Fire brigades need an electric heavy-lift multirotor drone for fires that ladders and crews can't reach, such as upper storeys, roofs and industrial halls. It lifts a charged hose from the pump on the fire engine and throws a jet. On other calls it leaves the hose behind, carries extinguishing canisters and drops them one at a time. The pilot stays on the ground and needs a daylight and a thermal picture of the fire.

The drone rides in the bay of a support vehicle. Four people carry it to its place. It works in rain, spray and soot, over people and property, so one failure must not bring it down. A joint purchasing body buys it by open tender for many brigades, whose own workshops repair it with ordinary hand tools. It is a premium product: reliability ranks above price, though price is scored.

| Need | Target or limit |
|---|---|
| Yearly volume | 100 |
| Payload | 60 kg: one charged hose, or four canisters of 15 kg |
| Hose connection | G 1 1/2 male thread (ISO 228), 20 bar |
| Flow with 20 bar at the connection | at least 200 l/min |
| Jet outlet | at least 0.6 m ahead of the rotors' swept area |
| Supply, to suit existing chargers | 51.8 V; 18 kW nominal in hover at full load |
| Hover at full load | at least 7 min |
| Mass ready to fly, without payload | 70 kg at most |
| Stowed size | 2.0 x 1.6 x 1.1 m at most |
| Making ready | two people, 5 min, no tools |
| Release of any load | within 1 s of the command; held if power fails |
| Loss of one motor or one battery | controlled landing; the load may be dropped |

## Design

**What a charged hose asks of the rotors**

I budget 63 kg for the aircraft with batteries and lance. With 60 kg of hose it hovers at 123 kg, or 1207 N. Four single rotors would be the lightest answer, but losing one motor ends the flight. Eight rotors on eight arms survive that. With 1092 mm propellers, though, the ring needs a radius of about 1.44 m, so it spans 4 m and has eight folds to stow. I stack the rotors in four coaxial pairs on a 1 m radius. The span falls to 3.09 m, and every arm keeps one rotor if the other stops.

Each pair lifts 302 N. Taken as one disc of 0.937 m², it needs 302 x 11.5 m/s = 3.5 kW, so 13.8 kW for four. The nominal 18 kW leaves only about a quarter for losses, which is little. It draws 18,000 / 51.8 = 347 A. I choose outrunner kits rated at 9 N m, with 15 N m at peak. At an estimated 2500 rpm in hover, each motor gives at most 2250 W / 262 rad/s = 8.6 N m. At peak, 15 N m at 3500 rpm is 5.5 kW. With 70 % of it useful, that lifts about 324 N on a rotor working alone, and 514 N on a pair, which shares one disc.

Two 30 Ah packs of 11 kg lie side by side over the centre. Each has its own plugs, current sensor and contactor on the way to common copper busbars, so either can feed an unloaded hover alone. The contactors' coils lie in series with the arming relay, the radio's kill relay and a stop button under the belly.

**Arms that their own lift holds open**

I size the arms for two full rotors, 648 N, though a pair gives less. That is 356 N m at the fold, 550 mm from the rotor axis. If the arm folded upward, with its pin on top, a lock below would carry 356 / 0.069 = 5.2 kN. I put the pin 32 mm under the tube's axis and fold the arm down by 75°. Lift then presses the upper faces of the two 7075 sleeves together, and the red lock on top bears only the arm's weight. The pin sees about 356 / 0.061 = 5.8 kN. In double shear an 8 mm shoulder screw has 100 mm², so 58 MPa. A bronze friction washer, pressed by the fold's nut, should brake a falling arm with about 20 N m; this has to be tested.

The arm is stock carbon tube, 50 x 46 mm. Where it leaves its root block the moment is 648 x 0.705 = 457 N m, and 3480 mm³ of section gives 131 MPa. The blocks stand between two 7075 plates, 72 mm apart. At each block, two 6 mm dowels in either plate carry the moment, a little over 3 kN each, and the screws only clamp. Bent shear webs join the plates along both sides.

Each pod is a pair of aluminium channels closed over two bulkheads. Eight lengths of 119 mm use 95 m of profile a year, which is still less work than milling 800 channels from solid. Two ball bearings carry each motor shaft. A blade pulls about 0.17 kg x 0.23 m x 366² = 5.2 kN at peak speed, so its bolt is held on both sides, in the hub and in a fitted cap plate.

The leads to the controllers run inside the tubes. They lie in a spiral of three turns beyond the fold, which gives the 50 mm or so that folding draws.

**Water and loads under the body**

The lance lies level at 300 mm, 260 mm below the lower rotors, and ends 1950 mm ahead of the centre. The discs end at 1253 mm. A lance in one piece wouldn't stow, so the front barrel unscrews at an M39 x 1.5 collar. Carbon pressure tube keeps the long overhang light, and two stays run from a yoke just behind the collar to the front legs.

The hose must be able to leave at once. A plain plug of 30 mm would be pushed out by 707 mm² x 2 MPa = 1.4 kN on top of the hose's 590 N. I seal the plug above and below its side port, on 29 and 30 mm. Only the difference of 46 mm² pushes, with 93 N, and the release bears 683 N.

All five releases are alike. A hardened 5 mm bolt, held on both sides of the hook, carries the load square to its travel, so the servo bears nothing and a power cut drops nothing. The bolt rubs in its bushes and on the load's ring, with perhaps 140 N in all. The servo's rated 1.7 N m on a 7 mm crank gives at least 243 N.

The tubes that carry payload are 16 mm with a 3 mm wall. The worst is the cross tube that carries the hose release: 70 N m on 341 mm³ is 205 MPa, and twice that when the hose snatches, so it is 7075. The legs are two bent hoops of 25 x 2 mm 6061. Milled, split tees join the tubes, since they clamp anywhere along a bent tube, and those with a cap come off again. Welding the whole frame would soften the aged tube and make a bent leg costly to change.

A three-axis gimbal ahead of the front hoop holds a zoom and a thermal camera. Its axes meet in the middle of the camera. Even if its 0.5 kg stood 10 mm off the pitch axis, that would need 0.05 N m, and the motor gives 0.1. On the roll axis the 56 g pitch motor hangs 66 mm to one side, which costs 0.036 N m of 0.1. The yaw motor has 0.2 N m and an upright axis.

**Making and mending a hundred a year**

At this volume I mill, turn, saw, bend and laser-cut. The canopy is the one large skin. An injection mould for it wouldn't pay, so it is vacuum-formed from ASA over a raised tool, with 3° of draft on its walls. The busbar guard and the stay clip are printed in nylon. Bearings, screws, servos, cameras and all electronics but the payload board are bought.

Assembly starts on the lower plate with arm roots and power parts. Landing frame, lance and gimbal follow, then the arms, the upper plate with the batteries, the canopy and last the propellers. The canopy tips back on two friction hinges, so packs can be changed by straps and plugs alone.

**Verdicts**

- Volume: the processes suit 100 a year. Cost: not costed.
- Payload, 60 kg: peak lift is met, with 514 N from a pair. Continuous running with the hose is missed. The hose hangs 200 mm behind and 99 mm beside the centre, which puts about 62 N more on the nearest rear pair. Its motors then need some 10.4 N m against 9 rated. The lance and camera ahead take a little off. This is the price of keeping the lance on the centre line. The longer landing frame asked for below sets the hose another 70 mm back. At the limit of 70 kg that pair then lifts 396 N, so the motors must be rated for 8.6 x 396 / 302 x 19.8 / 18 = 12.4 N m, which costs mass. This rests on 2500 rpm in hover, which must be measured first. Four canisters of 15 kg are missed too: the hooks bear them, but stand only 127 mm apart and about 0.5 m off the ground. A round canister there holds some 6 l, too little for 15 kg of water or powder. At 0.45 m tall, 15 l are 206 mm wide, or 210 mm with the wall. With 20 mm free all round, the hooks must stand 230 mm apart, and 290 mm across the lance. Two rows then need 480 mm, and the front cross tube and the hose release's servo leave 340 mm, so the landing frame must grow by 140 mm.
- Connection: met, G 1 1/2 male. Tightness at 20 bar: to be tested.
- Flow: the 10 mm nozzle passes 298 l/min ideally, and about 235 if five velocity heads are lost in the 17 mm port. To be tested.
- Jet outlet: met, 0.70 m ahead of the discs. The recoil reaches 2 x 2 MPa x 78.5 mm² = 314 N, so the aircraft must lean about 15° into it.
- Supply: 51.8 V met; 18 kW missed. At the 70 % used for peak lift the shafts take 19.8 kW. With perhaps 10 % lost in motors and controllers the packs give 22 kW, or 24 kW at the limit of 70 kg. The 18 kW hold only if 77 % reaches the air, which is to be tested. Will the buyer accept 24 kW?
- Hover: missed. 80 % of 60 Ah at 347 A gives 8.3 min, but only 6.8 min at 22 kW. Each pack must hold 36 Ah within its 11 kg, which gives 7.5 min at 24 kW; whether such a pack can also give 463 A alone, until the load is dropped, must be checked. To be tested, and short for a fire in any case, so spare packs matter.
- Mass: 63 kg is a budget. The pieces may come to a few kilograms more, and the stronger motors add some 2 kg, against a limit of 70 kg. To be weighed.
- Stowed size: met at 1.74 x 1.42 x 0.92 m, with the barrel off and the blades swept back 55°.
- Making ready in 5 min: no tools needed; time to be tested.
- Carrying by four: 16 kg each, or 17.5 kg at the limit of 70 kg. The model has no grips yet; their places must be worked out and tried.
- Release: 110° at 300°/s takes 0.37 s. Met for one bolt, and held without power; how fast the hose's plug drops out is to be tested. Dropping all four canisters at once is missed: the 5 A servo supply opens them in turn, which takes 1.5 s. A 10 A supply must open them in pairs, in 0.73 s.
- One motor lost: with the load dropped a pair needs 155 N, and one rotor gives 324. Control is to be tested.
- One battery lost: met with the packs as drawn. Until the load is dropped the other gives up to 463 A, which its contactor (500 A) and plug (700 A for 30 s) bear; the 36 Ah pack is still to be checked for this. With the load dropped, hover takes about 180 A at 70 kg, and the plug is rated at 350 A.
- Any other single failure: missed. There is one flight controller, and a break in the circuit of the contactors' coils, or the loss of the one converter that feeds it, cuts both packs. A second flight controller must take over from the first, and each contactor needs a coil circuit of its own, with its own 12 V supply, relays and contact on the stop button. The payload's converter can't be that supply, since its loss would then take a pack and the releases together. Still to be worked out are how the motor controllers come to heed the second flight controller, and where supplies and relays go so that no lead or plug serves both circuits.
- Thermal and daylight picture: met ahead. Looking straight down, the lance passes close under the camera and hides part of the view. That stays open: the gimbal must move sideways along its tube until both windows see past the lance.
- Rain, spray and soot: to be tested. The motors are vented and drained, not sealed.
- Hand-tool repair: met, with bonded spares. A brigade can't bond a new tube into its sleeves, so from the first aircraft on each bonded tube is sold with all that slides onto it, ready to bolt in. The hoops come with their rails as one frame, since the rails' tees can't pass the bonded feet. A new arm also means drawing new leads through the fold.

A fully loaded landing at twice the weight puts 116 N m on each hoop where it meets the lower plate. Drilled for bolts, the tube would have about 460 mm³ there, so some 250 MPa of the 276 that 6061-T6 bears. That would leave almost nothing for a sideways slide. So each hoop lies in two milled saddles under the plate, and caps clamp it from below: undrilled, the tube has 770 mm³ and sees 151 MPa. Hard landings should be made with the load gone.

The model that follows has none of the changes below yet. Next:

1. Second flight controller and separate coil circuits: they hold up release.
2. The buyer's answer on power, then motors, packs, hooks and a longer landing frame: these hold it up too.
3. Servo supply, gimbal and grips, also before release.

design.py (build123d, millimetres) builds the pieces and their assembly, and ends with product, the parts list, where each made piece names the folder of its shop programs. Its other words: bodies: what moves as one, the first standing still; joins: how the copies of a body hold; joints: a tree, each at 0 in the pose drawn; stops: copies that meet at the end of a range; loops: pins that close a linkage; followers: pushed along until they touch; springs: their two ends; cables: drawn only; order: each copy with the way it comes from, and how far; show: about six seconds of the product at work; carries: the load of its use; yearly: how many are made in a year; spec: the ratings, loads, sizes and flows of such a product; drives: what moves each axis; tools: tool points with their payload; balances: it walks, flies, swims or balances. Part 1 of 5:

FILE: design.py
"""Coaxial X8 firefighting drone: four folding arms, eight rotors, a lance, drop releases and a gimbal camera."""

import functools
import math
from collections import defaultdict, namedtuple

from build123d import *


X, Y, Z = Vector(1, 0, 0), Vector(0, 1, 0), Vector(0, 0, 1)
SIDES = (1, -1)
QUARTERS = [(1, 1), (-1, 1), (-1, -1), (1, -1)]
ON_FLOOR = (Align.CENTER, Align.CENTER, Align.MIN)
PITCH = {3: 0.5, 4: 0.7, 5: 0.8, 6: 1, 8: 1.25}
CLEAR = {3: 3.4, 4: 4.5, 5: 5.5, 6: 6.6, 8: 9}
BOND = 0.1  # play of a bonded socket
PRESS = 0.02  # interference of a pressed pin
RUN = 0.03  # play of a reamed pivot
LEAD = 0.5  # lead-in chamfer
CORNER = 3.2  # inside corner left by the 6 mm cutter

# A hole starts at `at` and runs `along`. Kinds: "drill", "pocket" (ends in the drill's point), "ream", "bore", and "tap" (through) or "blind" for threads.
Hollow = namedtuple("Hollow", "at along d depth kind", defaults=["drill"])


def sin(degrees):
    return math.sin(math.radians(degrees))


def cos(degrees):
    return math.cos(math.radians(degrees))


def tan(degrees):
    return math.tan(math.radians(degrees))


def polar(radius, degrees, z=0):
    return Vector(radius * cos(degrees), radius * sin(degrees), z)


# ---- Arms and folds ----
ARMS = {"front right": 315, "front left": 225, "rear left": 135, "rear right": 45}
ROTOR_R, ARM_Z = 1000, 683
ARM_D, ARM_WALL = 50, 2  # stock carbon tube 50 x 46
ROOT_R, ROOT_L, ROOT_W, ROOT_H, ROOT_PAD, ROOT_FOOT = 205, 90, 58, 72, 40, 18
ROOT_DOWEL, ROOT_DOWEL_OUT = (6, 10), 2.5  # two dowels in each plate carry the arm's moment, 3 kN each; the screws only clamp
ROOT_DOWELS = (ROOT_FOOT / 2, ROOT_L - ROOT_FOOT / 2)
ROOT_SCREWS = [(x, y) for x in ROOT_DOWELS for y in (-13, 13)]
FOLD_R, FOLD_ANGLE = 450, 75
SLEEVE_D, INNER_L, OUTER_L = 58, 92, 88
SLEEVE_WEB, SLEEVE_WAY = 14, 38  # shoulder for the tube, and the cable way through it
SLEEVE_FILLET = 8.2
FOLD_PIN_D, FOLD_PIN_Z, BUSH_D = 8, -32, 10
KNUCKLE_R, KNUCKLE_W, LUG_W, HEEL, SPOT_FACE_D = 10, 30, 14, 10.3, 16
# The fold's nut presses the lug on a friction washer, through a conical washer and a sliding bush: 5.8 kN give 20 N m,
# which takes up the 25 J of an arm that is let fall, and keeps it folded
FRICTION_WASHER, THRUST_BUSH, CONICAL_WASHER = (8.2, 20, 1), (FOLD_PIN_D + 0.04, 14, 10), (6.4, 14, 1.6)
FORK = (-LUG_W / 2 - 0.2, LUG_W / 2 + FRICTION_WASHER[2])
LOCK_PIVOT, LOCK_CATCH, LOCK_PIN_D = (-14, 36), (30, 37), 5
LOCK_T, CHEEK_W, CHEEK_R, LOCK_ANGLE, LOCK_PLAY = 10, 20, 7, 12, 0.15
LOCK_REST, LOCK_PAD_X = 2, 13  # with the arm folded the lever rests this many degrees past shut, its ramp in the catch pin's way
LOCK_SPRING_X, LOCK_SPRING_D, LOCK_SPRING_WIRE, SPRING_SEAT, SPRING_ROOF = -20, 6, 0.7, 1.5, 5
LOCK_SPRING_L = LOCK_PIVOT[1] + SPRING_ROOF - SLEEVE_D / 2 + SPRING_SEAT
AERIAL_X, AERIAL_PITCH, AERIAL_FOOT_T, SIGHT_X = -47, 22, 4, 36
INNER_SCREWS = [(-76, Y), (-76, -Y), (-76, Z), *[(AERIAL_X + s * AERIAL_PITCH / 2, -Z) for s in SIDES]]  # along the arm, and the side of the head
OUTER_SCREWS = [(74, Y), (74, -Y), (74, Z), (74, -Z)]
SENSOR_X, SENSOR_SIDE = -7, -Y
TARGET_X, TARGET = 4, (4, 3)  # the magnet that the fold sensor sees
SLACK_R, SLACK_TURNS = 17, 3
BRASS_X, BRASS_SIDE = 7, Vector(0, cos(16), -sin(16))

# ---- Pods; x runs outward from the rotor axis ----
POD_W, POD_H, POD_BEVEL, POD_FROM, POD_TO = 68, 88, 7, -53, 66
POD_WEB, POD_FLANGE, POD_HAUNCH, COVER_T = 6, 3, 8, 2
COVER_SCREW = (27.5, 38)
BULKHEAD_X, BULKHEAD_T, BULKHEAD_H, POD_SCREW_Z = (-30, 6), 14, 58, 18
BULKHEAD_W, BULKHEAD_NOTCH, CHANNEL_SCREW = POD_W - 2 * POD_FLANGE - 0.2, 24, (BULKHEAD_X[1], 26.5)
ARM_END = 15
LEAD_HOLE_X, LEAD_HOLE_Z, LEAD_HOLE_D = (21, 34, 47), 8, 10
ESC_FROM, ESC_TO, ESC_T, ESC_H, ESC_SEAT = -42, 58, 26, 46, 20
ESC_ROOM = (-38, 53, 28, 17)  # from, to, high, deep
FIN_PITCH, FIN_GAP, FIN_DEPTH, FIN_COUNT, FIN_FIRST = 6, 3.2, 6, 9, -36
PANEL_X, PANEL_L, PANEL_H, PANEL_T = 34, 30, 38, 1
LENS_W, LENS_H, LENS_T, LENS_SCREW_Z = 21, 44, 4, 18

# ---- Rotors; z runs from the pod's face ----
BELL_D, BELL_FROM, BELL_TOP, BELL_CEILING, BOSS_D, BOSS_TOP = 116, 12, 61, 56, 46, 64
BELL_SEAMS = (17, 54)
BELL_DRAINS, BELL_DRAIN_Z = 6, 50
FOOT_D, FOOT_H, DISH_D, DISH_Z = 64, 16, 112, (8, 10.5)
TOWER_D, TOWER_TOP = 40, 50
STATOR_D, STATOR_Z, STATOR_H, SLOTS, COIL_RISE = 104, 22, 22, 36, 4
MAGNET_D, MAGNET_BORE, MAGNETS = 112, 105, 42
SHAFT_D, BEARING_D, BEARING_W, BEARING_Z = 15, 32, 9, (5, 41)  # ball bearings 6002 C3
SHAFT_SEAT_D, SPIGOT_D, SPIGOT_H = 17, 20, 3
# The outer rings sit in the warmed base with retaining compound. The shaft slides in, and its screw clamps the inner rings on their spacer.
BEARING_SEAT, JOURNAL, SHAFT_END = BEARING_D - 0.025, SHAFT_D - 0.01, BEARING_Z[0] + 0.3
RETAINER = (6.4, 18, 1.6)
MOTOR_SCREWS = [polar(25, a) for a in (45, 135, 225, 315)]  # four M5 on a 50 circle
MOTOR_DOWELS, MOTOR_DOWEL = [polar(25, a) for a in (90, 270)], (4, 12)
PHASES, PHASE_D = [polar(26.5, a) for a in (-20, 0, 20)], 8  # one hole for each 8 AWG phase lead
HUB_W, HUB_JAW, HUB_BLOCK, HUB_CAP_T, BLADE_PIVOT = 32, 9, 28, 4, 28
HUB_SCREWS = [(9.5 * a, 10.5 * b) for a, b in QUARTERS]
BLADE_ROOT_R, BLADE_ROOT_T, WASHER_T, BLADE_BOLT_D = 13, 8, 1, 8
HUB_H = HUB_JAW + BLADE_ROOT_T + 2 * WASHER_T
PROPELLER_D = 1092
PARKED = {315: 94, 225: 86, 135: 90, 45: 90}
BLADE_ROWS = [  # from the pivot, chord, pitch angle, thickness, leading edge ahead, leading edge high
    (18, 25, 0, 7, 12.5, 0), (45, 34, 10, 7, 15, 2), (80, 66, 19, 8, 23, 3), (120, 95, 21, 8, 31, 3), (190, 98, 19, 7.5, 33, 4),
    (270, 91, 17, 6.5, 31, 4), (350, 77, 15, 5, 26, 3), (430, 57, 13, 4, 18, 1), (490, 34, 10, 2.5, 8, -2), (PROPELLER_D / 2 - BLADE_PIVOT, 12, 6, 1.5, -2, -3)]
BLOCK_CORNER = (BLADE_PIVOT - HUB_BLOCK / 2, HUB_W / 2)
BLADE_FOLD = int(180 - math.degrees(math.atan2(BLOCK_CORNER[1], BLOCK_CORNER[0]) + math.asin(BLADE_ROOT_R / math.hypot(*BLOCK_CORNER))))

# ---- Centre body ----
PLATE_T, DECK_T = 2.5, 3
FLOOR_Z, DECK_Z = ARM_Z - ROOT_H / 2, ARM_Z + ROOT_H / 2  # the room between the plates
BELLY_Z = FLOOR_Z - PLATE_T
CANOPY_END, BODY_HALF = 317, 254
BODY_OUTLINE = [(0, CANOPY_END), (163, CANOPY_END), (183, 289), (203, 274), (BODY_HALF, 223), (BODY_HALF, 0)]  # one quarter
DECK_OUTLINE = [(0, 275), (150, 275), (232, 193), (232, 0)]
SEAL_T, SEAL_W = 5, 14  # splash strip of closed-cell foam, squeezed by a third
BOOT_R, BOOT_T = 317, 20  # foam boots shut the canopy's notches round the arms
WEB_X, WEB_L, WEB_T, WEB_FLANGE, WEB_SCREW, WEB_SCREWS_Y = 232, 320, 2.5, 19, 12, (-150, -50, 50, 150)  # shear webs from the front arms to the rear ones
RIM_Z, WALL_Z = FLOOR_Z + 3.2, FLOOR_Z + 2  # the canopy's trimmed edge, and the level that its walls are measured from
CANOPY_WALL, CANOPY_EDGE_R, CREASE_R, CANOPY_DRAFT = 2.1, 7, 3, 3
NOTCH_W, NOTCH_Z, BULGE_R, BULGE_OUT, LAMP_NOTCH = 66, ARM_Z - 3, 48, 337, (48, 13)
CANOPY_TOP = 903
# Facets of one quarter: bearing and rise of the normal, and a point on the facet.
ROOF_FACETS = [(90, 45, (0, 308, 820)), (61, 39, (122, 245, 883))]
SHELL_FACETS = [(0, CANOPY_DRAFT, (249, 0, WALL_Z)), (22, CANOPY_DRAFT, (249, 192, WALL_Z)), (45, CANOPY_DRAFT, (228, 228, WALL_Z)), (90, CANOPY_DRAFT, (0, 305, WALL_Z)),
                (0, 56, (238, 0, 864)), (90, 68, (0, 245, 883)), (0, 90, (0, 0, CANOPY_TOP)), *ROOF_FACETS]
NOSE_FACETS = [(90, CANOPY_DRAFT, (0, CANOPY_END, WALL_Z)), (35, CANOPY_DRAFT, (146, CANOPY_END, WALL_Z)), (0, CANOPY_DRAFT, (176, 0, WALL_Z)), (0, 90, (0, 0, 860)), *ROOF_FACETS]
CHIN_FACETS = [(90, CANOPY_DRAFT, (0, CANOPY_END - 3, WALL_Z)), (35, CANOPY_DRAFT, (164, CANOPY_END - 3, WALL_Z)), (0, CANOPY_DRAFT, (225, 0, WALL_Z)), (35, 50, (160, 310, 735)), (0, 90, (0, 0, 760))]
LATCH_X, LATCH_UP, LATCH_OFF, BRACKET_T, BRACKET_R = 97, 51, 8, 4, 4
LATCH_HOLES, LATCH_PIVOT, BAIL_PIVOT, BAIL_REACH = (-11, -36), 7, (-7, 6), 25  # toggle latch 75 x 25, shut 1 past its dead centre
LATCH_SHEET, CATCH_HOLE_X, CATCH_PITCH, BACKING_T = 1.2, 9.5, 14, 4
LATCH_LEG, LATCH_GIVE = 68, 0.1  # over its dead centre the latch draws the canopy this much deeper into the seal, down to the end of its bracket
HINGE_X, HINGE_L, HINGE_LEAF, HINGE_T, HINGE_R, HINGE_PITCH, HINGE_HOLE, HINGE_UP = 90, 50, 25, 4, 5.5, 30, 18, -4  # torque hinge 50 x 50
BRACKET_W, BRACKET_FOOT, BRACKET_SCREW_Y, BRACKET_PITCH = 46, 284, 294, 30
CANOPY_OPEN, HINGE_HEEL = 95, 12
HINGE_BACKING = (56, 60, 8)  # high, wide, reach below its screws; it spreads the hinge's friction over the thin wall

# ---- Electrics ----
PACK, HANDLE = (165, 270, 140), (110, 16, 34)
TRAY_T, TRAY_R, TRAY_TONGUE, TRAY_H, STRAP_W, STRAP_T = 1.5, 1.5, (312, 120), 30, 25, 1.5
PACK_X = PACK[0] / 2 + 0.5
TRAY_W = 2 * (PACK[0] + 0.5 + TRAY_R + TRAY_T)
POSTS, POST_D = [(45 * a, 147 * b) for a, b in QUARTERS], 10
BUS_X, BUS_W, BUS_T, BUS_L, BUS_FEET, BUS_TAPS, BUS_FEED_Y, INSULATOR_H = 32, 20, 6, 216, (-96, 96), (-64, -32, 32, 64), -11, 20
GUARD, GUARD_T, GUARD_LIP, GUARD_LEGS = (124, 236, 58), 2, 8, [(56 * a, 112 * b) for a, b in QUARTERS]
INSERT = (4, 5, 8)  # heat-set in the guard's legs: thread, outside, length
CONTACTOR_AT, SHUNT_AT, FUSE_AT, CONVERTER_AT = (160, -30), (165, 55), (202, 45), (38, -222)  # one of each on either side
BOARD_AT, STOP_AT, FUSE = (0, 205), (0, 272), (16, 50, 14)
UNIT_SCREW = 42  # half the pitch of the feet of contactor, current sensor and converter
BOARD, BOARD_HOLES, BOARD_LIFT = (100, 60, 1.6), [(45 * a, 25 * b) for a, b in QUARTERS], 10
BOARD_PLUGS = {"supply": (0, -22), "controller": (-24, -23), "lamp": (32, -23), "light": (-30, 23), "gimbal": (-10, 23), "sensors": (26, 23),
               "release 1": (-44, -12), "release 3": (-44, 0), "hose release": (-44, 12), "release 2": (44, -12), "release 4": (44, 0)}
PILOT_AT, RADIO_AT = (0, -232), (-102, -228)
SOCKET_X, SOCKET_Y, SOCKET_D, DECK_SLOT_Y = (112, 74), 235, 24, -175  # a plus and a minus socket for each pack
GROMMET_AT, GROMMET_D, BUSH_FLANGE = (200, 128), 16, 1
MAST_AT, MAST_D, MAST_WALL, MAST_TOP, MAST_FOOT_H, MAST_WAY = (280, 120), 8, 1, 923, 26, 5
WHIPS_X = (-135, -84)

# ---- Landing frame ----
LEG_D, LEG_WALL, SPLAY = 25, 2, 8
LEG_BEND = 2 * LEG_D  # the tightest that the tube bears
HOOP_Y, HOOP_Z, HOOP_CLAMP_X = 200, 628, 126
SKID_D, SKID_WALL, SKID_X, SKID_Z = 30, 1.5, 318, 28
SKID_KNEE, SKID_TIP, SKID_RISE, SKID_BEND = 345, 92, 25, 90
FOOT_Y, FOOT_L = 300, 36
RAIL_D, RAIL_WALL, LOAD_WALL = 16, 1.5, 3  # the tubes that the payload hangs from have the thick wall
RAIL_Z, UPPER_Z, MID_Z, RACK_Y = (557, 286), 528, 348, 50
CROSSBAR_D, CROSSBAR_Y = 20, -232
CLAMP_WALL, CLAMP_SLIT, EAR_HEAD, EAR_THREAD, EAR_REACH = 3, 2, 6.5, 8.5, 4.5
TEE_GAP, CAP_GAP, CAP_EAR = 3, 0.5, 7.2
Tee = namedtuple("Tee", "main branch boss length width lean")  # tube clamped, tube in the socket, the socket's outside and length
CROSS_TEE, SKID_TEE, BAR_TEE = Tee(LEG_D, RAIL_D, 21, 48, 22, SPLAY), Tee(SKID_D, LEG_D, 33, 72, 34, 0), Tee(SKID_D, CROSSBAR_D, 24, 36, 26, 0)
LEG_WAYS, HOOP_WAY_X, WAY_D = (135, 380), 160, 8  # cable holes in the hoops
LEG_SCREWS = (48, 64)  # up the leg from the skid's axis
RAIL_TEE_H, RAIL_TEE_L, RAIL_SEAT = 20, 38, 17
RACK_TEE, RACK_SEAT, RACK_TEE_TOP = Tee(RAIL_D, RAIL_D, 21, 43, 21, 0), 23, 14
LEG_CLAMP_H, TUBE_CLAMP_H = 16, 12
SADDLE = (20, 47, 13.5)  # with a leg cap it clamps the hoop, which no bolt may weaken here

# ---- Lance ----
LANCE_Z, LANCE_D, BARREL_D, LANCE_WALL = 300, 40, 35, 1.5
REDUCER_Y, COLLAR_Y, TIP_Y, CLIP_Y, YOKE_Y = 262, -1000, -1950, -486, -992
REDUCER_L, REDUCER_SEATS, COLLAR_L, COLLAR_SEAT, BARREL_SEAT, TIP_L, TIP_LIP = 48, (20, 25), 53, 22, 25, 35, 3
TIP_D, TIP_BORE, COLLAR_D, NOZZLE_L, NOZZLE_D = 45, 30, 46, 50, 10
TIP_SCREW, TIP_STOP, NIPPLE_L = 12, 18, 28
UNION_D, UNION_PITCH, UNION_L, UNION_SEAL_D = 39, 1.5, 13.5, 36  # the barrel unscrews from the collar, and the tip from the barrel: M39 x 1.5
GLAND_W, GLAND_DEPTH = 2.6, 1.6  # for O-rings of 2 mm cord, from the bore that they seal
YOKE_T, YOKE_REACH, YOKE_DROOP, YOKE_TOP = 14, 33, 25, 25
STAY_D, STAY_WALL, STAY_Z, EYE_T, EYE_FLAT, EYE_NECK, EYE_PLUG = 12, 1, 160, 5, 14, 22, 20
ELBOW_D, ELBOW_WALL, ELBOW_BEND, ELBOW_LOW, RISER_Y = 32, 2, 64, 80, (300, 340, 475)
INLET_X, INLET_D, INLET_Z, INLET_H, PORT_Z, PORT_D = -99, 48, 211, 42, 232, 22
# The hose tail is a breakaway plug. It is sealed above and below its port, so that 20 bar push it out with only 93 N, and hangs on the hose release
PLUG_SEATS, PLUG_GLANDS, TAIL_BORE, TAIL_L, TAIL_FLATS = (30, 29), (4, 36.5), 18, 48, 46
HOSE_THREAD_D, HOSE_THREAD_PITCH, HOSE_THREAD_L = 47.8, 2.309, 16  # G 1 1/2 A, ISO 228, for the coupling of a 40 mm fire hose
TRUNNION_Z, TAIL_TRUNNION_Z, TRUNNION_L = 215, 203, 7.5  # one sling steadies the head and the other carries the tail, so their pins aren't level
HANGER_T, SLING_T, TAIL_SCREWS = 24, 2, (0, -12)  # two M5 screws hold the release sling to the hose tail

# ---- Releases; z runs from the tube that carries them ----
RELEASES = [(-168, -RACK_Y), (168, -RACK_Y), (-89, RACK_Y), (89, RACK_Y)]
RELEASE_T, RELEASE_EYE, RELEASE_BACK = 13, 24, 22.5
SERVO_X, SERVO_Z, SERVO_OFF, SERVO_EARS, SERVO_WINDOW = -7, -25, 10, (49.5, 10), (43, 22)  # standard servo, 40 x 20
BOLT_D, BOLT_COLLAR_D, BOLT_Z, BOLT_BUSH_D, HOOK_X, HOOK_W, HOOK_ROOM = 5, 12, -30, 7, 21.5, 7, 7
GUIDE_BUSH_L, CHEEK_BUSH_L = 12, 6
CRANK_R, CRANK_SWING, CRANK_PIN = 7, 55, 4
CRANK_SHUT = (SERVO_X + CRANK_R * sin(CRANK_SWING), SERVO_Z - CRANK_R * cos(CRANK_SWING))
BOLT_STROKE = 2 * CRANK_R * sin(CRANK_SWING)

# ---- Gimbal and sensors ----
GIMBAL_Y, CAMERA_Z = -300, 391
CAMERA, CAMERA_WALL, CAMERA_SIDE, LID_T = (108, 58, 72), 2.5, 5, 2
WINDOWS, WINDOW_T = [(22, 46), (-30, 32)], 2  # place across, diameter
LID_SCREWS = [(50.5 * a, 32.5 * b) for a, b in QUARTERS]
YAW_MOTOR, TILT_MOTOR, MOTOR_EARS, MOTOR_TAPS, SHAFT_WAY = (36, 34), (31, 24), 23, 9, 6  # diameter, length
YOKE_BACK, YOKE_ARM, YOKE_H, STEM_W, STEM_T = 51, 5, 16, 15, 7
DAMPERS, DAMPER_H, MOUNT_T = [(48 * a, 30 * b) for a, b in QUARTERS], 15, 2
IDLER_BEARING, STABILISER, STABILISER_AT = (5, 11, 5), (36, 12, 30), (-26, 24)  # ball bearing 685, and the gimbal's controller
NOSE_CLAMP_X, FINDER_Y, NOSE_WAY_Y = 15, -25, 30
FPV_X, FPV = (-183, -99), (35, 30, 33)
LIGHT_Z, LIGHT_X, RADAR_Z, RECEIVER_Z = 535, -346, 112, 192


def leg_x(z):
    """How far a leg's axis stands from the middle at height z."""
    return SKID_X - (z - SKID_Z) * tan(SPLAY)


def tee_seat(tee):
    return tee.main / 2 + 6


def tee_screw(main):
    return main / 2 + 6.5


def pinch(d):
    """How far a slit clamp's screw stands from the tube's axis."""
    return d / 2 + CLAMP_WALL + EAR_REACH


def frame(origin, z=Z, x=None):
    return Plane(Vector(origin), x_dir=x, z_dir=z).location


def point(place, *xyz):
    return (place * Pos(*xyz)).position


def way(place, direction):
    return point(place, Vector(direction)) - place.position


def stay_line(side):
    """A stay's eye at the lance and at the leg, and the axes of their screws."""
    lance_axis = Vector(side * sin(YOKE_DROOP), 0, cos(YOKE_DROOP))
    start = Vector(side * YOKE_REACH * cos(YOKE_DROOP), YOKE_Y, LANCE_Z - YOKE_REACH * sin(YOKE_DROOP))
    up = Vector(-side * sin(SPLAY), 0, cos(SPLAY))
    centre = end = Vector(side * leg_x(STAY_Z), -HOOP_Y, STAY_Z)
    for _ in range(6):  # the clamp turns and slides on the leg until it faces the stay squarely
        leg_axis = up.cross(end - start).normalized() * -side
        ahead = leg_axis.cross(up) * side
        end = centre + ahead * pinch(LEG_D) + leg_axis * (EAR_HEAD + EYE_T / 2)
        slide = up * ((start - end).dot(lance_axis) / up.dot(lance_axis))
        centre, end = centre + slide, end + slide
    return start, lance_axis, end, leg_axis, frame(centre, ahead.cross(leg_axis), ahead)


STAY_L = (stay_line(1)[2] - stay_line(1)[0]).length - 2 * EYE_NECK
UPPER_L, MID_L = (2 * (leg_x(z) - tee_seat(CROSS_TEE)) for z in (UPPER_Z, MID_Z))
RAIL_L, RACK_L, CROSSBAR_L = 2 * (HOOP_Y - RAIL_SEAT), 2 * (leg_x(RAIL_Z[0]) - RACK_SEAT), 2 * (SKID_X - tee_seat(BAR_TEE))
STUB_L = -LIGHT_X - leg_x(LIGHT_Z) - tee_seat(CROSS_TEE) + TUBE_CLAMP_H / 2
MAST_L = MAST_TOP - 18 - FLOOR_Z - 10
NOSE_Z = UPPER_Z - EAR_HEAD  # top of the gimbal's mounting plate
YAW_Z = NOSE_Z - PLATE_T - DAMPER_H - MOUNT_T  # top of the yaw motor
ROLL_Y = YOKE_BACK + YOKE_ARM + 1  # face of the roll motor, behind the camera's middle
FRONT_WALL = frame((0, -CANOPY_END, WALL_Z), (0, -cos(CANOPY_DRAFT), sin(CANOPY_DRAFT)), (0, sin(CANOPY_DRAFT), cos(CANOPY_DRAFT)))  # x runs up the wall
REAR_WALL = Rot(0, 0, 180) * FRONT_WALL


# ---- Features that many pieces share ----
def drill(holes):
    """Cuts the holes out of the part that is being built."""
    cutters = []
    for at, along, d, depth, kind in holes:
        mouth = Plane(Vector(at), z_dir=along)
        cutters.append(Solid.make_cylinder(d / 2, depth, mouth))
        if kind == "blind":
            cutters.append(Solid.make_cylinder((d - PITCH[d]) / 2, 3 * PITCH[d], mouth.offset(depth)))
        if kind == "pocket":
            cutters.append(Solid.make_cone(d / 2, 0, d / 2 / tan(59), mouth.offset(depth)))
        if kind == "bore":
            cutters.append(Solid.make_cone(d / 2 + LEAD, d / 2, LEAD, mouth))
    for cutter in cutters:
        add(cutter, mode=Mode.SUBTRACT)


def section(profile):
    """The half section of a turned piece, from (diameter, z) pairs."""
    return Face(Wire.make_polygon([(d / 2, 0, z) for d, z in profile]))


def whole(quarter):
    """A symmetric outline from its quarter, which runs from the y axis to the x axis."""
    half = quarter[1:-1] + [(x, -y) for x, y in quarter[-2:0:-1]]
    return [(-x, y) for x, y in half] + half[::-1]


def at_xy(sketch, spots):
    return [v for v in sketch.vertices() if any(math.dist((v.X, v.Y), s) < 0.01 for s in spots)]


def tube(d, wall, length, holes=()):
    """Along z, from 0."""
    with BuildPart() as part:
        with BuildSketch():
            Circle(d / 2)
            Circle(d / 2 - wall, mode=Mode.SUBTRACT)
        extrude(amount=length)
        drill(holes)
    return part.part


def turned(profile, holes=()):
    with BuildPart() as part:
        revolve(section(profile), Axis.Z)
        drill(holes)
    return part.part


def bent_tube(d, wall, corners, radius, holes=()):
    with BuildPart() as part:
        with BuildLine() as path:
            FilletPolyline(*corners, radius=radius)
        with BuildSketch(Plane(corners[0], z_dir=Vector(corners[1]) - Vector(corners[0]))):
            Circle(d / 2)
            Circle(d / 2 - wall, mode=Mode.SUBTRACT)
        sweep(path=path.wire())
        drill(holes)
    return part.part


def flange_section(t, radius, start, root, angle, leg):
    """In the yz plane: a floor from y = start to root, a bend upward, and a straight leg."""
    centre = Vector(0, root, radius + t)
    out, up = Vector(0, sin(angle), -cos(angle)), Vector(0, cos(angle), sin(angle))
    mid = Vector(0, sin(angle / 2), -cos(angle / 2))
    outer, inner = ([centre + v * r for v in (-Z, mid, out)] for r in (radius + t, radius))
    return Face(Wire([Edge.make_line((0, start, 0), outer[0]), Edge.make_three_point_arc(*outer), Edge.make_line(outer[2], outer[2] + up * leg),
                      Edge.make_line(outer[2] + up * leg, inner[2] + up * leg), Edge.make_line(inner[2] + up * leg, inner[2]),
                      Edge.make_three_point_arc(*inner[::-1]), Edge.make_line(inner[0], (0, start, t)), Edge.make_line((0, start, t), (0, start, 0))]))


# ---- Arms and folds ----
ROOT_HOLES = [Hollow((0, 0, 0), X, ARM_D + BOND, ROOT_L, "bore"), Hollow((ROOT_L / 2, ROOT_W / 2, 0), -Y, CLEAR[5], ROOT_W),
              *[Hollow((x, y, s * ROOT_H / 2), -Z * s, 5, 9, "blind") for x, y in ROOT_SCREWS for s in SIDES],
              *[Hollow((x, 0, s * ROOT_H / 2), -Z * s, ROOT_DOWEL[0] - PRESS, 11.5, "ream") for x in ROOT_DOWELS for s in SIDES]]


def make_root_block():
    with BuildPart() as block:
        with BuildSketch(Plane.YZ):
            Polygon(*whole([(0, ROOT_H / 2), (ROOT_PAD / 2, ROOT_H / 2), (ROOT_W / 2, 14), (ROOT_W / 2, 0)]), align=None)
        extrude(amount=ROOT_L)
        with Locations(*[(ROOT_L / 2, 0, s * ROOT_H / 2) for s in SIDES]):  # relieved between the feet
            Box(ROOT_L - 2 * ROOT_FOOT, ROOT_W, ROOT_H - ROOT_W, mode=Mode.SUBTRACT)
        drill(ROOT_HOLES)
    return block.part


def lug_section(width, reach):
    """The sleeve's round with a lug that reaches up or down to z = reach."""
    with BuildSketch() as sketch:
        Circle(SLEEVE_D / 2)
        with Locations((0, reach / 2)):
            Rectangle(width, abs(reach))
        root = math.copysign(math.sqrt(SLEEVE_D ** 2 - width ** 2) / 2, reach)
        fillet(at_xy(sketch, [(s * width / 2, root) for s in SIDES]), SLEEVE_FILLET)
    return sketch.sketch


def cheeks(x, z):
    """The slotted saddle on a sleeve that carries one of the lock's pins."""
    with BuildPart() as saddle:
        extrude(Plane.YZ.offset(x) * lug_section(CHEEK_W, z + CHEEK_R + 1), amount=CHEEK_R, both=True)
        with BuildSketch(Plane.XZ):
            with Locations((x, z)):
                Circle(CHEEK_R)
            with Locations((x, (z + 20) / 2)):
                Rectangle(2 * CHEEK_R, z - 20)
        extrude(amount=SLEEVE_D, both=True, mode=Mode.INTERSECT)
        with Locations((x, 0, SLEEVE_D / 2 + 0.5)):
            Box(4 * CHEEK_R, LOCK_T + 0.4, z, align=ON_FLOOR, mode=Mode.SUBTRACT)
    return saddle.part


def sleeve_holes(end, screws, lock_pin):
    inward = -X if end > 0 else X
    return [Hollow((end, 0, 0), inward, ARM_D + BOND, abs(end) - SLEEVE_WEB, "bore"), Hollow((0, 0, 0), -inward, SLEEVE_WAY, SLEEVE_WEB, "bore"),
            *[Hollow(Y * s * SLEEVE_D / 2 - inward * SIGHT_X, -Y * s, 3, 5) for s in SIDES],  # the glue shows in these when the socket is full
            Hollow((lock_pin[0], CHEEK_W / 2, lock_pin[1]), -Y, LOCK_PIN_D - PRESS, CHEEK_W, "ream"),
            *[Hollow(X * x + side * SLEEVE_D / 2, -side, 4, 5, "tap") for x, side in screws]]


INNER_HOLES = [*sleeve_holes(-INNER_L, INNER_SCREWS, LOCK_PIVOT), Hollow((0, FORK[1], FOLD_PIN_Z), Y, FOLD_PIN_D, KNUCKLE_W / 2 - FORK[1], "ream"),
               Hollow((0, -KNUCKLE_W / 2, FOLD_PIN_Z), Y, THRUST_BUSH[1] + RUN, KNUCKLE_W / 2 + FORK[0], "ream"),
               Hollow(X * SENSOR_X + SENSOR_SIDE * SLEEVE_D / 2, -SENSOR_SIDE, 4, 11), Hollow((AERIAL_X, 0, -SLEEVE_D / 2), Z, 3, 5)]
OUTER_HOLES = [*sleeve_holes(OUTER_L, OUTER_SCREWS, LOCK_CATCH), Hollow((0, LUG_W / 2, FOLD_PIN_Z), -Y, BUSH_D - PRESS, LUG_W, "ream"),
               Hollow(X * BRASS_X + BRASS_SIDE * SLEEVE_D / 2, -BRASS_SIDE, 3, 11, "tap")]
TARGET_HOLES = [Hollow(X * TARGET_X + SENSOR_SIDE * SLEEVE_D / 2, -SENSOR_SIDE, TARGET[0] + BOND, TARGET[1], "pocket")]


def make_inner_sleeve():
    with BuildPart() as keel:
        extrude(Plane.YZ * lug_section(KNUCKLE_W, FOLD_PIN_Z - KNUCKLE_R), amount=2 * KNUCKLE_R, dir=-X)
        with Locations((0, 0, FOLD_PIN_Z)):
            Cylinder(KNUCKLE_R, KNUCKLE_W, rotation=(90, 0, 0))
        with BuildSketch(Plane.XZ):  # a flat where the cutter can't follow the round
            with Locations((0, FOLD_PIN_Z)):
                Polygon((0, 0), polar(KNUCKLE_R, 64), (KNUCKLE_R * tan(13), KNUCKLE_R), (0, KNUCKLE_R), align=None)
        extrude(amount=KNUCKLE_W / 2, both=True)
    with BuildPart() as sleeve:
        with BuildSketch(Plane.YZ):
            Circle(SLEEVE_D / 2)
        extrude(amount=-INNER_L)
        add([keel.part, cheeks(*LOCK_PIVOT)])
        with Locations((-HEEL, sum(FORK) / 2, 0)):  # fork; its floor stops the folded arm
            Box(3 * KNUCKLE_R, FORK[1] - FORK[0], SLEEVE_D, align=(Align.MIN, Align.CENTER, Align.MAX), mode=Mode.SUBTRACT)
        with Locations(*[frame((0, s * KNUCKLE_W / 2, FOLD_PIN_Z), Y * s) for s in SIDES]):  # seats for the bolt's head and nut
            Cylinder(SPOT_FACE_D / 2, SLEEVE_D, align=ON_FLOOR, mode=Mode.SUBTRACT)
        with Locations((LOCK_PIVOT[0] + LOCK_SPRING_X, 0, SLEEVE_D / 2 - SPRING_SEAT)):
            Cylinder(LOCK_SPRING_D / 2 + 0.4, 5, align=ON_FLOOR, mode=Mode.SUBTRACT)
        drill(INNER_HOLES)
    return sleeve.part


def make_outer_sleeve():
    heel = Vector(-HEEL * cos(FOLD_ANGLE), FOLD_PIN_Z - HEEL * sin(FOLD_ANGLE))
    toe = heel + Vector(sin(FOLD_ANGLE), -cos(FOLD_ANGLE)) * KNUCKLE_R
    with BuildPart() as sleeve:
        with BuildSketch(Plane.YZ):
            Circle(SLEEVE_D / 2)
        extrude(amount=OUTER_L)
        extrude(Plane.YZ * lug_section(LUG_W, FOLD_PIN_Z - 6), amount=2 * KNUCKLE_R)
        with Locations(*[frame((0, s * LUG_W / 2, FOLD_PIN_Z), Y * s) for s in SIDES]):  # room for the fork
            Cylinder(KNUCKLE_R + 1, SLEEVE_D, align=ON_FLOOR, mode=Mode.SUBTRACT)
        with BuildSketch(Plane.XZ):  # the lug; its heel meets the fork's floor
            Polygon((0, FOLD_PIN_Z), heel, toe, (2 * KNUCKLE_R, FOLD_PIN_Z - 6), (2 * KNUCKLE_R, FOLD_PIN_Z + KNUCKLE_R), (-2, FOLD_PIN_Z + KNUCKLE_R), (-2, FOLD_PIN_Z), align=None)
            with Locations((0, FOLD_PIN_Z)):
                Circle(KNUCKLE_R - 0.1)
        extrude(amount=LUG_W / 2, both=True)
        add(cheeks(*LOCK_CATCH))
        drill(OUTER_HOLES + TARGET_HOLES)
    return sleeve.part


LEVER_HOLES = [Hollow((0, LOCK_T / 2, 0), -Y, LOCK_PIN_D + RUN, LOCK_T, "ream")]


def make_lock_lever():
    """Pivot at the origin. The pull on the hook passes above the pivot and so draws it shut."""
    hook, throat = LOCK_CATCH[0] - LOCK_PIVOT[0] + LOCK_PIN_D / 2 + LOCK_PLAY, LOCK_CATCH[1] - LOCK_PIVOT[1] + LOCK_PIN_D / 2
    stop = (-30, (SLEEVE_D / 2 - LOCK_PIVOT[1] + 30 * sin(LOCK_ANGLE)) / cos(LOCK_ANGLE))
    pad = (SLEEVE_D / 2 - LOCK_PIVOT[1] + LOCK_PAD_X * sin(LOCK_REST)) / cos(LOCK_REST)
    with BuildPart() as lever:
        with BuildSketch(Plane.XZ) as side:
            Polygon((-5, -5), (7, -5), (LOCK_PAD_X - 2, pad), (LOCK_PAD_X, pad), (32, -2), (37, throat), (hook, throat), (hook, -4), (hook + 2, -4), (55, 2), (55, 5), (49, 9),
                    (-28, 8), (-38, 11), (-46, 19), (-53, 20), (-53, 17), (-47, 16), (-38, 4), stop, align=None)
            fillet(at_xy(side, [(hook, throat)]), 1.7)
            fillet(at_xy(side, [(7, -5), (37, throat), (-28, 8), (-38, 11), (-46, 19), (-47, 16), (-38, 4), (49, 9)]), 6)
        extrude(amount=LOCK_T / 2, both=True)
        with Locations(frame((LOCK_SPRING_X, 0, SPRING_ROOF), -Z)):
            Cylinder(LOCK_SPRING_D / 2 + 0.8, 12, align=ON_FLOOR, mode=Mode.SUBTRACT)
        drill(LEVER_HOLES)
    return lever.part


def make_lock_spring():
    return tube(LOCK_SPRING_D, LOCK_SPRING_WIRE, LOCK_SPRING_L)


# ---- Pods ----
CHANNEL_HALF = [(POD_W / 2 - POD_FLANGE - POD_HAUNCH, POD_H / 2 - POD_WEB), (POD_W / 2 - POD_FLANGE, POD_H / 2 - POD_WEB - POD_HAUNCH), (POD_W / 2 - POD_FLANGE, 0.1),
                (POD_W / 2, 0.1), (POD_W / 2, POD_H / 2 - POD_BEVEL), (POD_W / 2 - POD_BEVEL, POD_H / 2)]
CHANNEL_SECTION = CHANNEL_HALF + [(-y, z) for y, z in CHANNEL_HALF[::-1]]
CHANNEL_HOLES = [*[Hollow(p + Z * POD_H / 2, -Z, CLEAR[5], POD_WEB) for p in MOTOR_SCREWS], *[Hollow(p + Z * POD_H / 2, -Z, PHASE_D, POD_WEB) for p in PHASES],
                 *[Hollow(p + Z * POD_H / 2, -Z, MOTOR_DOWEL[0] + RUN, POD_WEB + 4, "ream") for p in MOTOR_DOWELS], Hollow((0, 0, POD_H / 2), -Z, 14, POD_WEB),
                 *[Hollow((CHANNEL_SCREW[0], s * POD_W / 2, CHANNEL_SCREW[1]), -Y * s, CLEAR[3], POD_FLANGE) for s in SIDES],
                 *[Hollow((x, s * POD_W / 2, POD_SCREW_Z), -Y * s, CLEAR[4], POD_FLANGE) for x in BULKHEAD_X for s in SIDES],
                 *[Hollow((x, s * POD_W / 2, LEAD_HOLE_Z), -Y * s, LEAD_HOLE_D, POD_FLANGE) for x in LEAD_HOLE_X for s in SIDES],
                 *[Hollow((x, s * COVER_SCREW[0], COVER_SCREW[1]), along, 3, 8, "blind") for x, along in ((POD_FROM, X), (POD_TO, -X)) for s in SIDES]]


def make_motor_channel():
    with BuildPart() as channel:
        with BuildSketch(Plane.YZ.offset(POD_FROM)):
            Polygon(*CHANNEL_SECTION, align=None)
        extrude(amount=POD_TO - POD_FROM, dir=X)
        drill(CHANNEL_HOLES)
    return channel.part


BULKHEAD_HOLES = [Hollow((BULKHEAD_T / 2, 0, 0), -X, ARM_D + BOND, BULKHEAD_T, "bore"), Hollow((0, 0, BULKHEAD_H / 2), -Z, 4, 5, "tap"),
                  *[Hollow((0, a * BULKHEAD_W / 2, b * POD_SCREW_Z), -Y * a, 4, 8.2, "blind") for a, b in QUARTERS],
                  *[Hollow((0, a * BULKHEAD_W / 2, b * CHANNEL_SCREW[1]), -Y * a, 3, 7.5, "blind") for a, b in QUARTERS]]


def make_pod_bulkhead():
    """The channels' webs seat on its four pads, which set the rotor axes."""
    side, seat, bevel = BULKHEAD_W / 2, POD_H / 2 - POD_WEB, POD_HAUNCH + 0.3
    with BuildPart() as bulkhead:
        with BuildSketch(Plane.YZ):
            Polygon(*whole([(0, seat), (side - bevel, seat), (side, seat - bevel), (side, 0)]), align=None)
            with GridLocations(0, BULKHEAD_H + BULKHEAD_NOTCH, 1, 2):
                RectangleRounded(BULKHEAD_NOTCH, BULKHEAD_NOTCH, 5.2, mode=Mode.SUBTRACT)
        extrude(amount=BULKHEAD_T / 2, both=True)
        drill(BULKHEAD_HOLES)
    return bulkhead.part


def pod_cover(opening):
    with BuildPart() as cover:
        with BuildSketch() as face:
            Rectangle(POD_W, POD_H)
            chamfer(face.vertices(), POD_BEVEL)
            fillet(face.vertices(), 3)
            with GridLocations(2 * COVER_SCREW[0], 2 * COVER_SCREW[1], 2, 2):
                Circle(CLEAR[3] / 2, mode=Mode.SUBTRACT)
            if opening:
                Circle(opening / 2, mode=Mode.SUBTRACT)
        extrude(amount=COVER_T)
    return cover.part


def make_end_cover():
    return pod_cover(0)


def make_neck_cover():
    return pod_cover(ARM_D + 0.6)


HOUSING_HOLES = [*[Hollow((x, s * POD_SCREW_Z, ESC_SEAT), -Z, CLEAR[4], ESC_SEAT) for x in BULKHEAD_X for s in SIDES],
                 *[Hollow((ESC_TO, s * LENS_SCREW_Z, ESC_T / 2), -X, 3, 7, "blind") for s in SIDES],
                 *[Hollow((ESC_TO, s * 6, ESC_T / 2), -X, 6, ESC_TO - ESC_ROOM[1] + 1) for s in SIDES]]  # light ports


def make_controller_housing():
    """Its open side lies on z = 0."""
    with BuildPart() as housing:
        with BuildSketch():
            with Locations(((ESC_FROM + ESC_TO) / 2, 0)):
                RectangleRounded(ESC_TO - ESC_FROM, ESC_H, 1)
        extrude(amount=ESC_T)
        with BuildSketch(Plane.XY.offset(ESC_T)):  # crossed panel
            with Locations((PANEL_X, 0)):
                RectangleRounded(PANEL_L, PANEL_H, 2)
                for s in SIDES:
                    Rectangle(2 * PANEL_H, FIN_GAP, rotation=s * math.degrees(math.atan2(PANEL_H, PANEL_L)), mode=Mode.SUBTRACT)
        extrude(amount=PANEL_T)
        with Locations(*[(FIN_FIRST + k * FIN_PITCH, 0, ESC_T) for k in range(FIN_COUNT)]):
            Box(FIN_GAP, ESC_H, 2 * FIN_DEPTH, mode=Mode.SUBTRACT)
        with BuildSketch():
            with Locations(((ESC_ROOM[0] + ESC_ROOM[1]) / 2, 0)):
                RectangleRounded(ESC_ROOM[1] - ESC_ROOM[0], ESC_ROOM[2], CORNER)
        extrude(amount=ESC_ROOM[3], mode=Mode.SUBTRACT)
        with Locations(*[(x, s * POD_SCREW_Z, ESC_SEAT) for x in BULKHEAD_X for s in SIDES]):
            Cylinder(3.7, ESC_T, align=ON_FLOOR, mode=Mode.SUBTRACT)
        drill(HOUSING_HOLES)
    return housing.part


def make_lens():
    with BuildPart() as lens:
        with BuildSketch():
            RectangleRounded(LENS_W, LENS_H, 3)
            with GridLocations(0, 2 * LENS_SCREW_Z, 1, 2):
                Circle(CLEAR[3] / 2, mode=Mode.SUBTRACT)
        extrude(amount=LENS_T)
    return lens.part


# ---- Motors and hubs ----
BASE_WAY = BEARING_D - 4
BASE_PROFILE = [(BEARING_D + 2 * LEAD, 0), (FOOT_D - 1, 0), (FOOT_D, 0.5), (FOOT_D, DISH_Z[0]), (DISH_D - 2, DISH_Z[0]), (DISH_D, DISH_Z[0] + 1), (DISH_D, DISH_Z[1]),
                (FOOT_D, DISH_Z[1]), (FOOT_D, FOOT_H), (TOWER_D + 3, FOOT_H), (TOWER_D + 3, STATOR_Z), (TOWER_D - 0.04, STATOR_Z), (TOWER_D - 0.04, TOWER_TOP - LEAD),
                (TOWER_D - 0.04 - 2 * LEAD, TOWER_TOP), (BEARING_D + 2 * LEAD, TOWER_TOP), (BEARING_SEAT, TOWER_TOP - LEAD), (BEARING_SEAT, BEARING_Z[1]), (BASE_WAY, BEARING_Z[1]),
                (BASE_WAY, BEARING_Z[0] + BEARING_W), (BEARING_SEAT, BEARING_Z[0] + BEARING_W), (BEARING_SEAT, LEAD)]
BASE_HOLES = [*[Hollow(p, Z, 5, 10, "blind") for p in MOTOR_SCREWS], *[Hollow(p, Z, PHASE_D, FOOT_H) for p in PHASES],
              *[Hollow(p, Z, MOTOR_DOWEL[0] - PRESS, FOOT_H, "ream") for p in MOTOR_DOWELS],
              *[Hollow(polar(FOOT_D / 2, a + b, DISH_Z[0] / 2), -polar(1, a + b), 5, 6, "pocket") for a in (90, 180, 270) for b in (-23, 23)]]  # cooling pockets in the neck


def make_motor_base():
    return turned(BASE_PROFILE, BASE_HOLES)


MAGNET_TOP = STATOR_Z + STATOR_H + 1
BELL_PROFILE = [(MAGNET_D + 0.05 + 2 * LEAD, BELL_FROM), (BELL_D - 1, BELL_FROM), (BELL_D, BELL_FROM + 0.5),
                *[p for z in BELL_SEAMS for p in ((BELL_D, z), (BELL_D - 1, z), (BELL_D - 1, z + 1.1), (BELL_D, z + 1.1))],
                (BELL_D, BELL_TOP - 2), (BELL_D - 4, BELL_TOP), (BOSS_D, BELL_TOP), (BOSS_D, BOSS_TOP), (SHAFT_SEAT_D + 2 * LEAD, BOSS_TOP), (SHAFT_SEAT_D, BOSS_TOP - LEAD),
                (SHAFT_SEAT_D, BELL_CEILING), (MAGNET_D - 2, BELL_CEILING), (MAGNET_D - 2, MAGNET_TOP), (MAGNET_D + 0.05, MAGNET_TOP), (MAGNET_D + 0.05, BELL_FROM + LEAD)]
BELL_HOLES = [*[Hollow((x, y, BOSS_TOP), -Z, 4, BOSS_TOP - BELL_CEILING, "tap") for x, y in HUB_SCREWS],
              *[Hollow(polar(BELL_D / 2, a, BELL_DRAIN_Z), -polar(1, a), 2.5, 4) for a in range(0, 360, 360 // BELL_DRAINS)],
              *[Hollow(polar(39, 15 + 30 * k, BELL_TOP), -Z, 16, BELL_TOP - BELL_CEILING) for k in range(12)]]  # vents


def make_motor_bell():
    return turned(BELL_PROFILE, BELL_HOLES)


SHAFT_PROFILE = [(0, SHAFT_END), (SHAFT_D - 2 * LEAD, SHAFT_END), (JOURNAL, SHAFT_END + LEAD), (JOURNAL, TOWER_TOP), (SHAFT_SEAT_D - 0.6, TOWER_TOP), (SHAFT_SEAT_D + 0.04, TOWER_TOP + 1),
                 (SHAFT_SEAT_D + 0.04, BOSS_TOP), (SPIGOT_D - 0.04, BOSS_TOP), (SPIGOT_D - 0.04, BOSS_TOP + SPIGOT_H - LEAD), (SPIGOT_D - 0.04 - 2 * LEAD, BOSS_TOP + SPIGOT_H),
                 (0, BOSS_TOP + SPIGOT_H)]
SHAFT_HOLES = [Hollow((0, 0, SHAFT_END), Z, 6, 10, "blind")]
SPACER_L, SPACER_BORE = BEARING_Z[1] - BEARING_Z[0] - BEARING_W, SHAFT_D + 0.2
SPACER_PROFILE = [(SPACER_BORE + 2 * LEAD, 0), (20, 0), (20, SPACER_L), (SPACER_BORE + 2 * LEAD, SPACER_L), (SPACER_BORE, SPACER_L - LEAD), (SPACER_BORE, LEAD)]


def make_motor_shaft():
    return turned(SHAFT_PROFILE, SHAFT_HOLES)


def make_bearing_spacer():
    """Of the base's alloy."""
    return turned(SPACER_PROFILE)


HUB_HOLES = [Hollow((0, 0, 0), Z, SPIGOT_D, SPIGOT_H + 0.5, "bore"), *[Hollow((x, y, HUB_H), -Z, CLEAR[4], HUB_H) for x, y in HUB_SCREWS],
             *[Hollow((s * BLADE_PIVOT, 0, HUB_JAW), -Z, BLADE_BOLT_D, HUB_JAW, "tap") for s in SIDES]]


def make_propeller_hub():
    with BuildPart() as hub:
        with BuildSketch():
            SlotCenterToCenter(2 * BLADE_PIVOT, HUB_W)
        extrude(amount=HUB_JAW)
        Box(HUB_BLOCK, HUB_W, HUB_H, align=ON_FLOOR)  # its corners stop the folded blades
        drill(HUB_HOLES)
    return hub.part


CAP_PIVOTS = [Hollow((s * BLADE_PIVOT, 0, HUB_CAP_T), -Z, BLADE_BOLT_D + RUN, HUB_CAP_T, "ream") for s in SIDES]  # fitted holes: the cap takes half of each blade's pull


def make_hub_cap():
    with BuildPart() as cap:
        with BuildSketch():
            SlotCenterToCenter(2 * BLADE_PIVOT, HUB_W)
        extrude(amount=HUB_CAP_T)
        drill([*CAP_PIVOTS, *[Hollow((x, y, HUB_CAP_T), -Z, CLEAR[4], HUB_CAP_T) for x, y in HUB_SCREWS]])
    return cap.part


# ---- Centre body ----
ROOT_SPOTS = [polar(ROOT_R + x, a) + polar(y, a + 90) for a in ARMS.values() for x, y in ROOT_SCREWS]
HOOP_SPOTS = [(a * HOOP_CLAMP_X, b * HOOP_Y) for a, b in QUARTERS]
SADDLE_SPOTS = [(x, y + s * tee_screw(LEG_D)) for x, y in HOOP_SPOTS for s in SIDES]
GROMMETS = [(a * GROMMET_AT[0], b * GROMMET_AT[1]) for a, b in QUARTERS]
BRACKET_SPOTS = [(a * x + s * BRACKET_PITCH / 2, b * BRACKET_SCREW_Y) for x, b in ((LATCH_X, -1), (HINGE_X, 1)) for a in SIDES for s in SIDES]
UNITS = [(piece, Pos(s * x, y) * Rot(0, 0, turn)) for piece, (x, y), turn in (("Contactor", CONTACTOR_AT, 0), ("Current sensor", SHUNT_AT, 90), ("Converter", CONVERTER_AT, 90)) for s in SIDES]
UNIT_SPOTS = [point(place, s * UNIT_SCREW, 0) for _, place in UNITS for s in SIDES]
WEB_SPOTS = [(s * (WEB_X - WEB_SCREW), y) for s in SIDES for y in WEB_SCREWS_Y]
SOCKET_SPOTS = [(s * x, SOCKET_Y) for s in SIDES for x in SOCKET_X]
BUS_SPOTS = [(s * BUS_X, y) for s in SIDES for y in BUS_FEET]
BOARD_SPOTS = [(BOARD_AT[0] + x, BOARD_AT[1] + y) for x, y in BOARD_HOLES]
MAST_SPOTS = [(MAST_AT[0], MAST_AT[1] + s * 9) for s in SIDES]


def dowel_holes(t):
    return [Hollow(polar(ROOT_R + x, a, t), -Z, ROOT_DOWEL[0] + RUN, t, "ream") for a in ARMS.values() for x in ROOT_DOWELS]


def punch(d, spots):
    """Round holes in the sketch that is being drawn."""
    with Locations(*spots):
        Circle(d / 2, mode=Mode.SUBTRACT)


def make_lower_plate():
    with BuildPart() as plate:
        with BuildSketch() as face:
            Polygon(*whole(BODY_OUTLINE), align=None)
            fillet(face.vertices(), 8)
            with Locations((MAST_AT[0] - 14, MAST_AT[1])):  # tab for the mast
                RectangleRounded(58, 44, 8)
            punch(CLEAR[5], [*ROOT_SPOTS, *POSTS, *BUS_SPOTS, *[(x, 0) for x in WHIPS_X]])
            punch(MAST_WAY, [MAST_AT])
            punch(CLEAR[4], [*BRACKET_SPOTS, *UNIT_SPOTS, *WEB_SPOTS, *GUARD_LEGS, *SADDLE_SPOTS])
            punch(CLEAR[3], [*BOARD_SPOTS, *MAST_SPOTS])
            punch(GROMMET_D, GROMMETS)
            punch(16.2, [STOP_AT])  # 16 mm panel switch
        extrude(amount=PLATE_T)
        drill(dowel_holes(PLATE_T))
    return plate.part


def make_upper_plate():
    with BuildPart() as plate:
        with BuildSketch() as face:
            Polygon(*whole(DECK_OUTLINE), align=None)
            fillet(face.vertices(), 10)
            punch(CLEAR[5], [*ROOT_SPOTS, *POSTS])
            punch(CLEAR[4], WEB_SPOTS)
            punch(SOCKET_D + 0.2, SOCKET_SPOTS)
            with GridLocations(2 * PACK_X, PACK[1] + STRAP_T, 2, 2):
                Rectangle(STRAP_W + 1, STRAP_T + 1.5, mode=Mode.SUBTRACT)
            with GridLocations(130, 115, 3, 2):
                RectangleRounded(100, 90, 20, mode=Mode.SUBTRACT)
            with Locations((0, BOARD_AT[1] + 10)):
                RectangleRounded(104, 80, 15, mode=Mode.SUBTRACT)
            with Locations((-27, DECK_SLOT_Y)):
                SlotOverall(166, 20, mode=Mode.SUBTRACT)
        extrude(amount=DECK_T)
        drill(dowel_holes(DECK_T))
    return plate.part


WEB_BEND = (ROOT_H / 2 - 2 * WEB_T, 90, WEB_T)

CLINCH_SHANK, CLINCH_BODY = (5.4, 0.9), (7.9, 2)  # self-clinching nut M4
WEB_HOLES = [Hollow((x, s * ROOT_H / 2, WEB_SCREW), -Y * s, CLINCH_SHANK[0], WEB_T) for x in WEB_SCREWS_Y for s in SIDES]


def make_shear_web():
    with BuildPart() as web:
        extrude(flange_section(WEB_T, WEB_T, 0, *WEB_BEND[:2], WEB_FLANGE - 2 * WEB_T), amount=WEB_L / 2, both=True)
        mirror(about=Plane.XZ)
        with GridLocations(60, 0, 5, 1):
            Hole(18)
        drill(WEB_HOLES)
    return web.part


def make_arm_boot():
    """It stands on the canopy's seal; the origin is on the arm's axis."""
    with BuildPart() as boot:
        with BuildSketch():
            with Locations((0, NOTCH_Z - ARM_Z)):
                Circle(NOTCH_W / 2)
                Rectangle(NOTCH_W, NOTCH_W, align=(Align.CENTER, Align.MAX))
            with Locations((0, FLOOR_Z + SEAL_T - ARM_Z)):
                Rectangle(NOTCH_W, NOTCH_W, align=(Align.CENTER, Align.MAX), mode=Mode.SUBTRACT)
            Circle(ARM_D / 2 + 0.02, mode=Mode.SUBTRACT)
        extrude(amount=BOOT_T)
    return boot.part


def make_canopy_seal():
    with BuildPart() as seal:
        with BuildSketch() as face:
            Polygon(*whole(BODY_OUTLINE), align=None)
            fillet(face.vertices(), 8)
            Polygon(*whole([(0, CANOPY_END - SEAL_W), (152, CANOPY_END - SEAL_W), (176, 270), (BODY_HALF - SEAL_W, 206), (BODY_HALF - SEAL_W, 0)]), align=None, mode=Mode.SUBTRACT)
        extrude(amount=SEAL_T)
    return seal.part


POST_HOLES = [Hollow((0, 0, 0), Z, 5, 10, "blind"), Hollow((0, 0, ROOT_H), -Z, 5, 10, "blind")]


def make_frame_post():
    return turned([(0, 0), (POST_D, 0), (POST_D, ROOT_H), (0, ROOT_H)], POST_HOLES)


TRAY_BEND = (TRAY_W / 2 - TRAY_R - TRAY_T, 90, TRAY_R)


def make_battery_tray():
    """Its guides run along x."""
    with BuildPart() as tray:
        extrude(flange_section(TRAY_T, TRAY_R, 0, TRAY_BEND[0], 90, TRAY_H), amount=PACK[1] / 2 - 1, both=True)
        mirror(about=Plane.XZ)
        with BuildSketch():
            RectangleRounded(*TRAY_TONGUE, 8)
        extrude(amount=TRAY_T)
        with BuildSketch():
            with Locations(*[(y, x) for x, y in POSTS]):
                Circle(CLEAR[5] / 2)
            with GridLocations(115, 2 * PACK_X, 2, 2):
                RectangleRounded(90, 110, 20)
        extrude(amount=TRAY_T, mode=Mode.SUBTRACT)
    return tray.part


BUS_HOLES = [*[Hollow((0, y, BUS_T), -Z, 6, BUS_T, "tap") for y in BUS_TAPS], *[Hollow((0, y, BUS_T), -Z, CLEAR[5], BUS_T) for y in BUS_FEET],
             Hollow((0, BUS_FEED_Y, BUS_T), -Z, CLEAR[8], BUS_T)]


def make_busbar():
    with BuildPart() as bar:
        with BuildSketch():
            RectangleRounded(BUS_W, BUS_L, 4)
        extrude(amount=BUS_T)
        drill(BUS_HOLES)
    return bar.part


def make_busbar_guard():
    """A roof with a drip edge, which keeps water and dropped tools off the bars."""
    with BuildPart() as guard:
        with BuildSketch(Plane.XY.offset(GUARD[2])):
            RectangleRounded(*GUARD[:2], 6)
        extrude(amount=-GUARD_LIP)
        with BuildSketch(Plane.XY.offset(GUARD[2] - GUARD_T)):
            RectangleRounded(GUARD[0] - 2 * GUARD_T, GUARD[1] - 2 * GUARD_T, 6 - GUARD_T)
        extrude(amount=-GUARD_LIP, mode=Mode.SUBTRACT)
        with Locations(*GUARD_LEGS):
            Cylinder(5, GUARD[2], align=ON_FLOOR)
        drill([Hollow((x, y, 0), Z, INSERT[1], INSERT[2] + 2) for x, y in GUARD_LEGS])
    return guard.part


def make_payload_board():
    with BuildPart() as board:
        with BuildSketch():
            Rectangle(*BOARD[:2])
            punch(3.2, BOARD_HOLES)
        extrude(amount=BOARD[2])
    return board.part


MAST_FOOT_PROFILE = [(MAST_WAY + 1, 0), (26, 0), (26, 8), (14, 8), (14, MAST_FOOT_H - 1), (12, MAST_FOOT_H), (MAST_D + BOND + 2 * LEAD, MAST_FOOT_H), (MAST_D + BOND, MAST_FOOT_H - LEAD),
                     (MAST_D + BOND, 10), (MAST_WAY + 1, 10)]
MAST_FOOT_HOLES = [Hollow((0, y - MAST_AT[1], 0), Z, 3, 8, "tap") for _, y in MAST_SPOTS]


def make_mast_foot():
    return turned(MAST_FOOT_PROFILE, MAST_FOOT_HOLES)


# ---- Canopy ----
def faceted(facets):
    """A block trimmed by the facets in all four quarters, one edge radius inside them."""
    with BuildPart() as core:
        with Locations((0, 0, WALL_Z - 40)):
            Box(700, 800, 400, align=ON_FLOOR)
        for bearing, rise, (x, y, z) in facets:
            for a, b in dict.fromkeys((a if cos(bearing) * cos(rise) > 0.01 else 1, b if sin(bearing) > 0.01 else 1) for a, b in QUARTERS):
                normal = Vector(a * cos(bearing) * cos(rise), b * sin(bearing) * cos(rise), sin(rise))
                split(bisect_by=Plane(Vector(a * x, b * y, z) - normal * CANOPY_EDGE_R, z_dir=normal), keep=Keep.BOTTOM)
    return core.part


def arm_bulge():
    """The arch round the root of the arm at 45 degrees, one edge radius inside its faces."""
    radius, low = BULGE_R - CANOPY_EDGE_R, WALL_Z - 30
    with BuildPart() as arch:
        with BuildSketch(Plane(polar(250, 45), x_dir=polar(1, 135), z_dir=polar(1, 45))):
            with BuildLine():
                arc = CenterArc((0, ARM_Z), radius, CANOPY_DRAFT, 180 - 2 * CANOPY_DRAFT)
                foot = (arc @ 0).X + ((arc @ 0).Y - low) * tan(CANOPY_DRAFT)
                Polyline(arc @ 1, (-foot, low), (foot, low), arc @ 0)
            make_face()
        extrude(amount=120)
        for bearing, reach in ((45, BULGE_OUT), (0, 253)):
            normal = polar(cos(CANOPY_DRAFT), bearing, sin(CANOPY_DRAFT))
            split(bisect_by=Plane(polar(reach, bearing, WALL_Z) - normal * CANOPY_EDGE_R, z_dir=normal), keep=Keep.BOTTOM)
    return arch.part
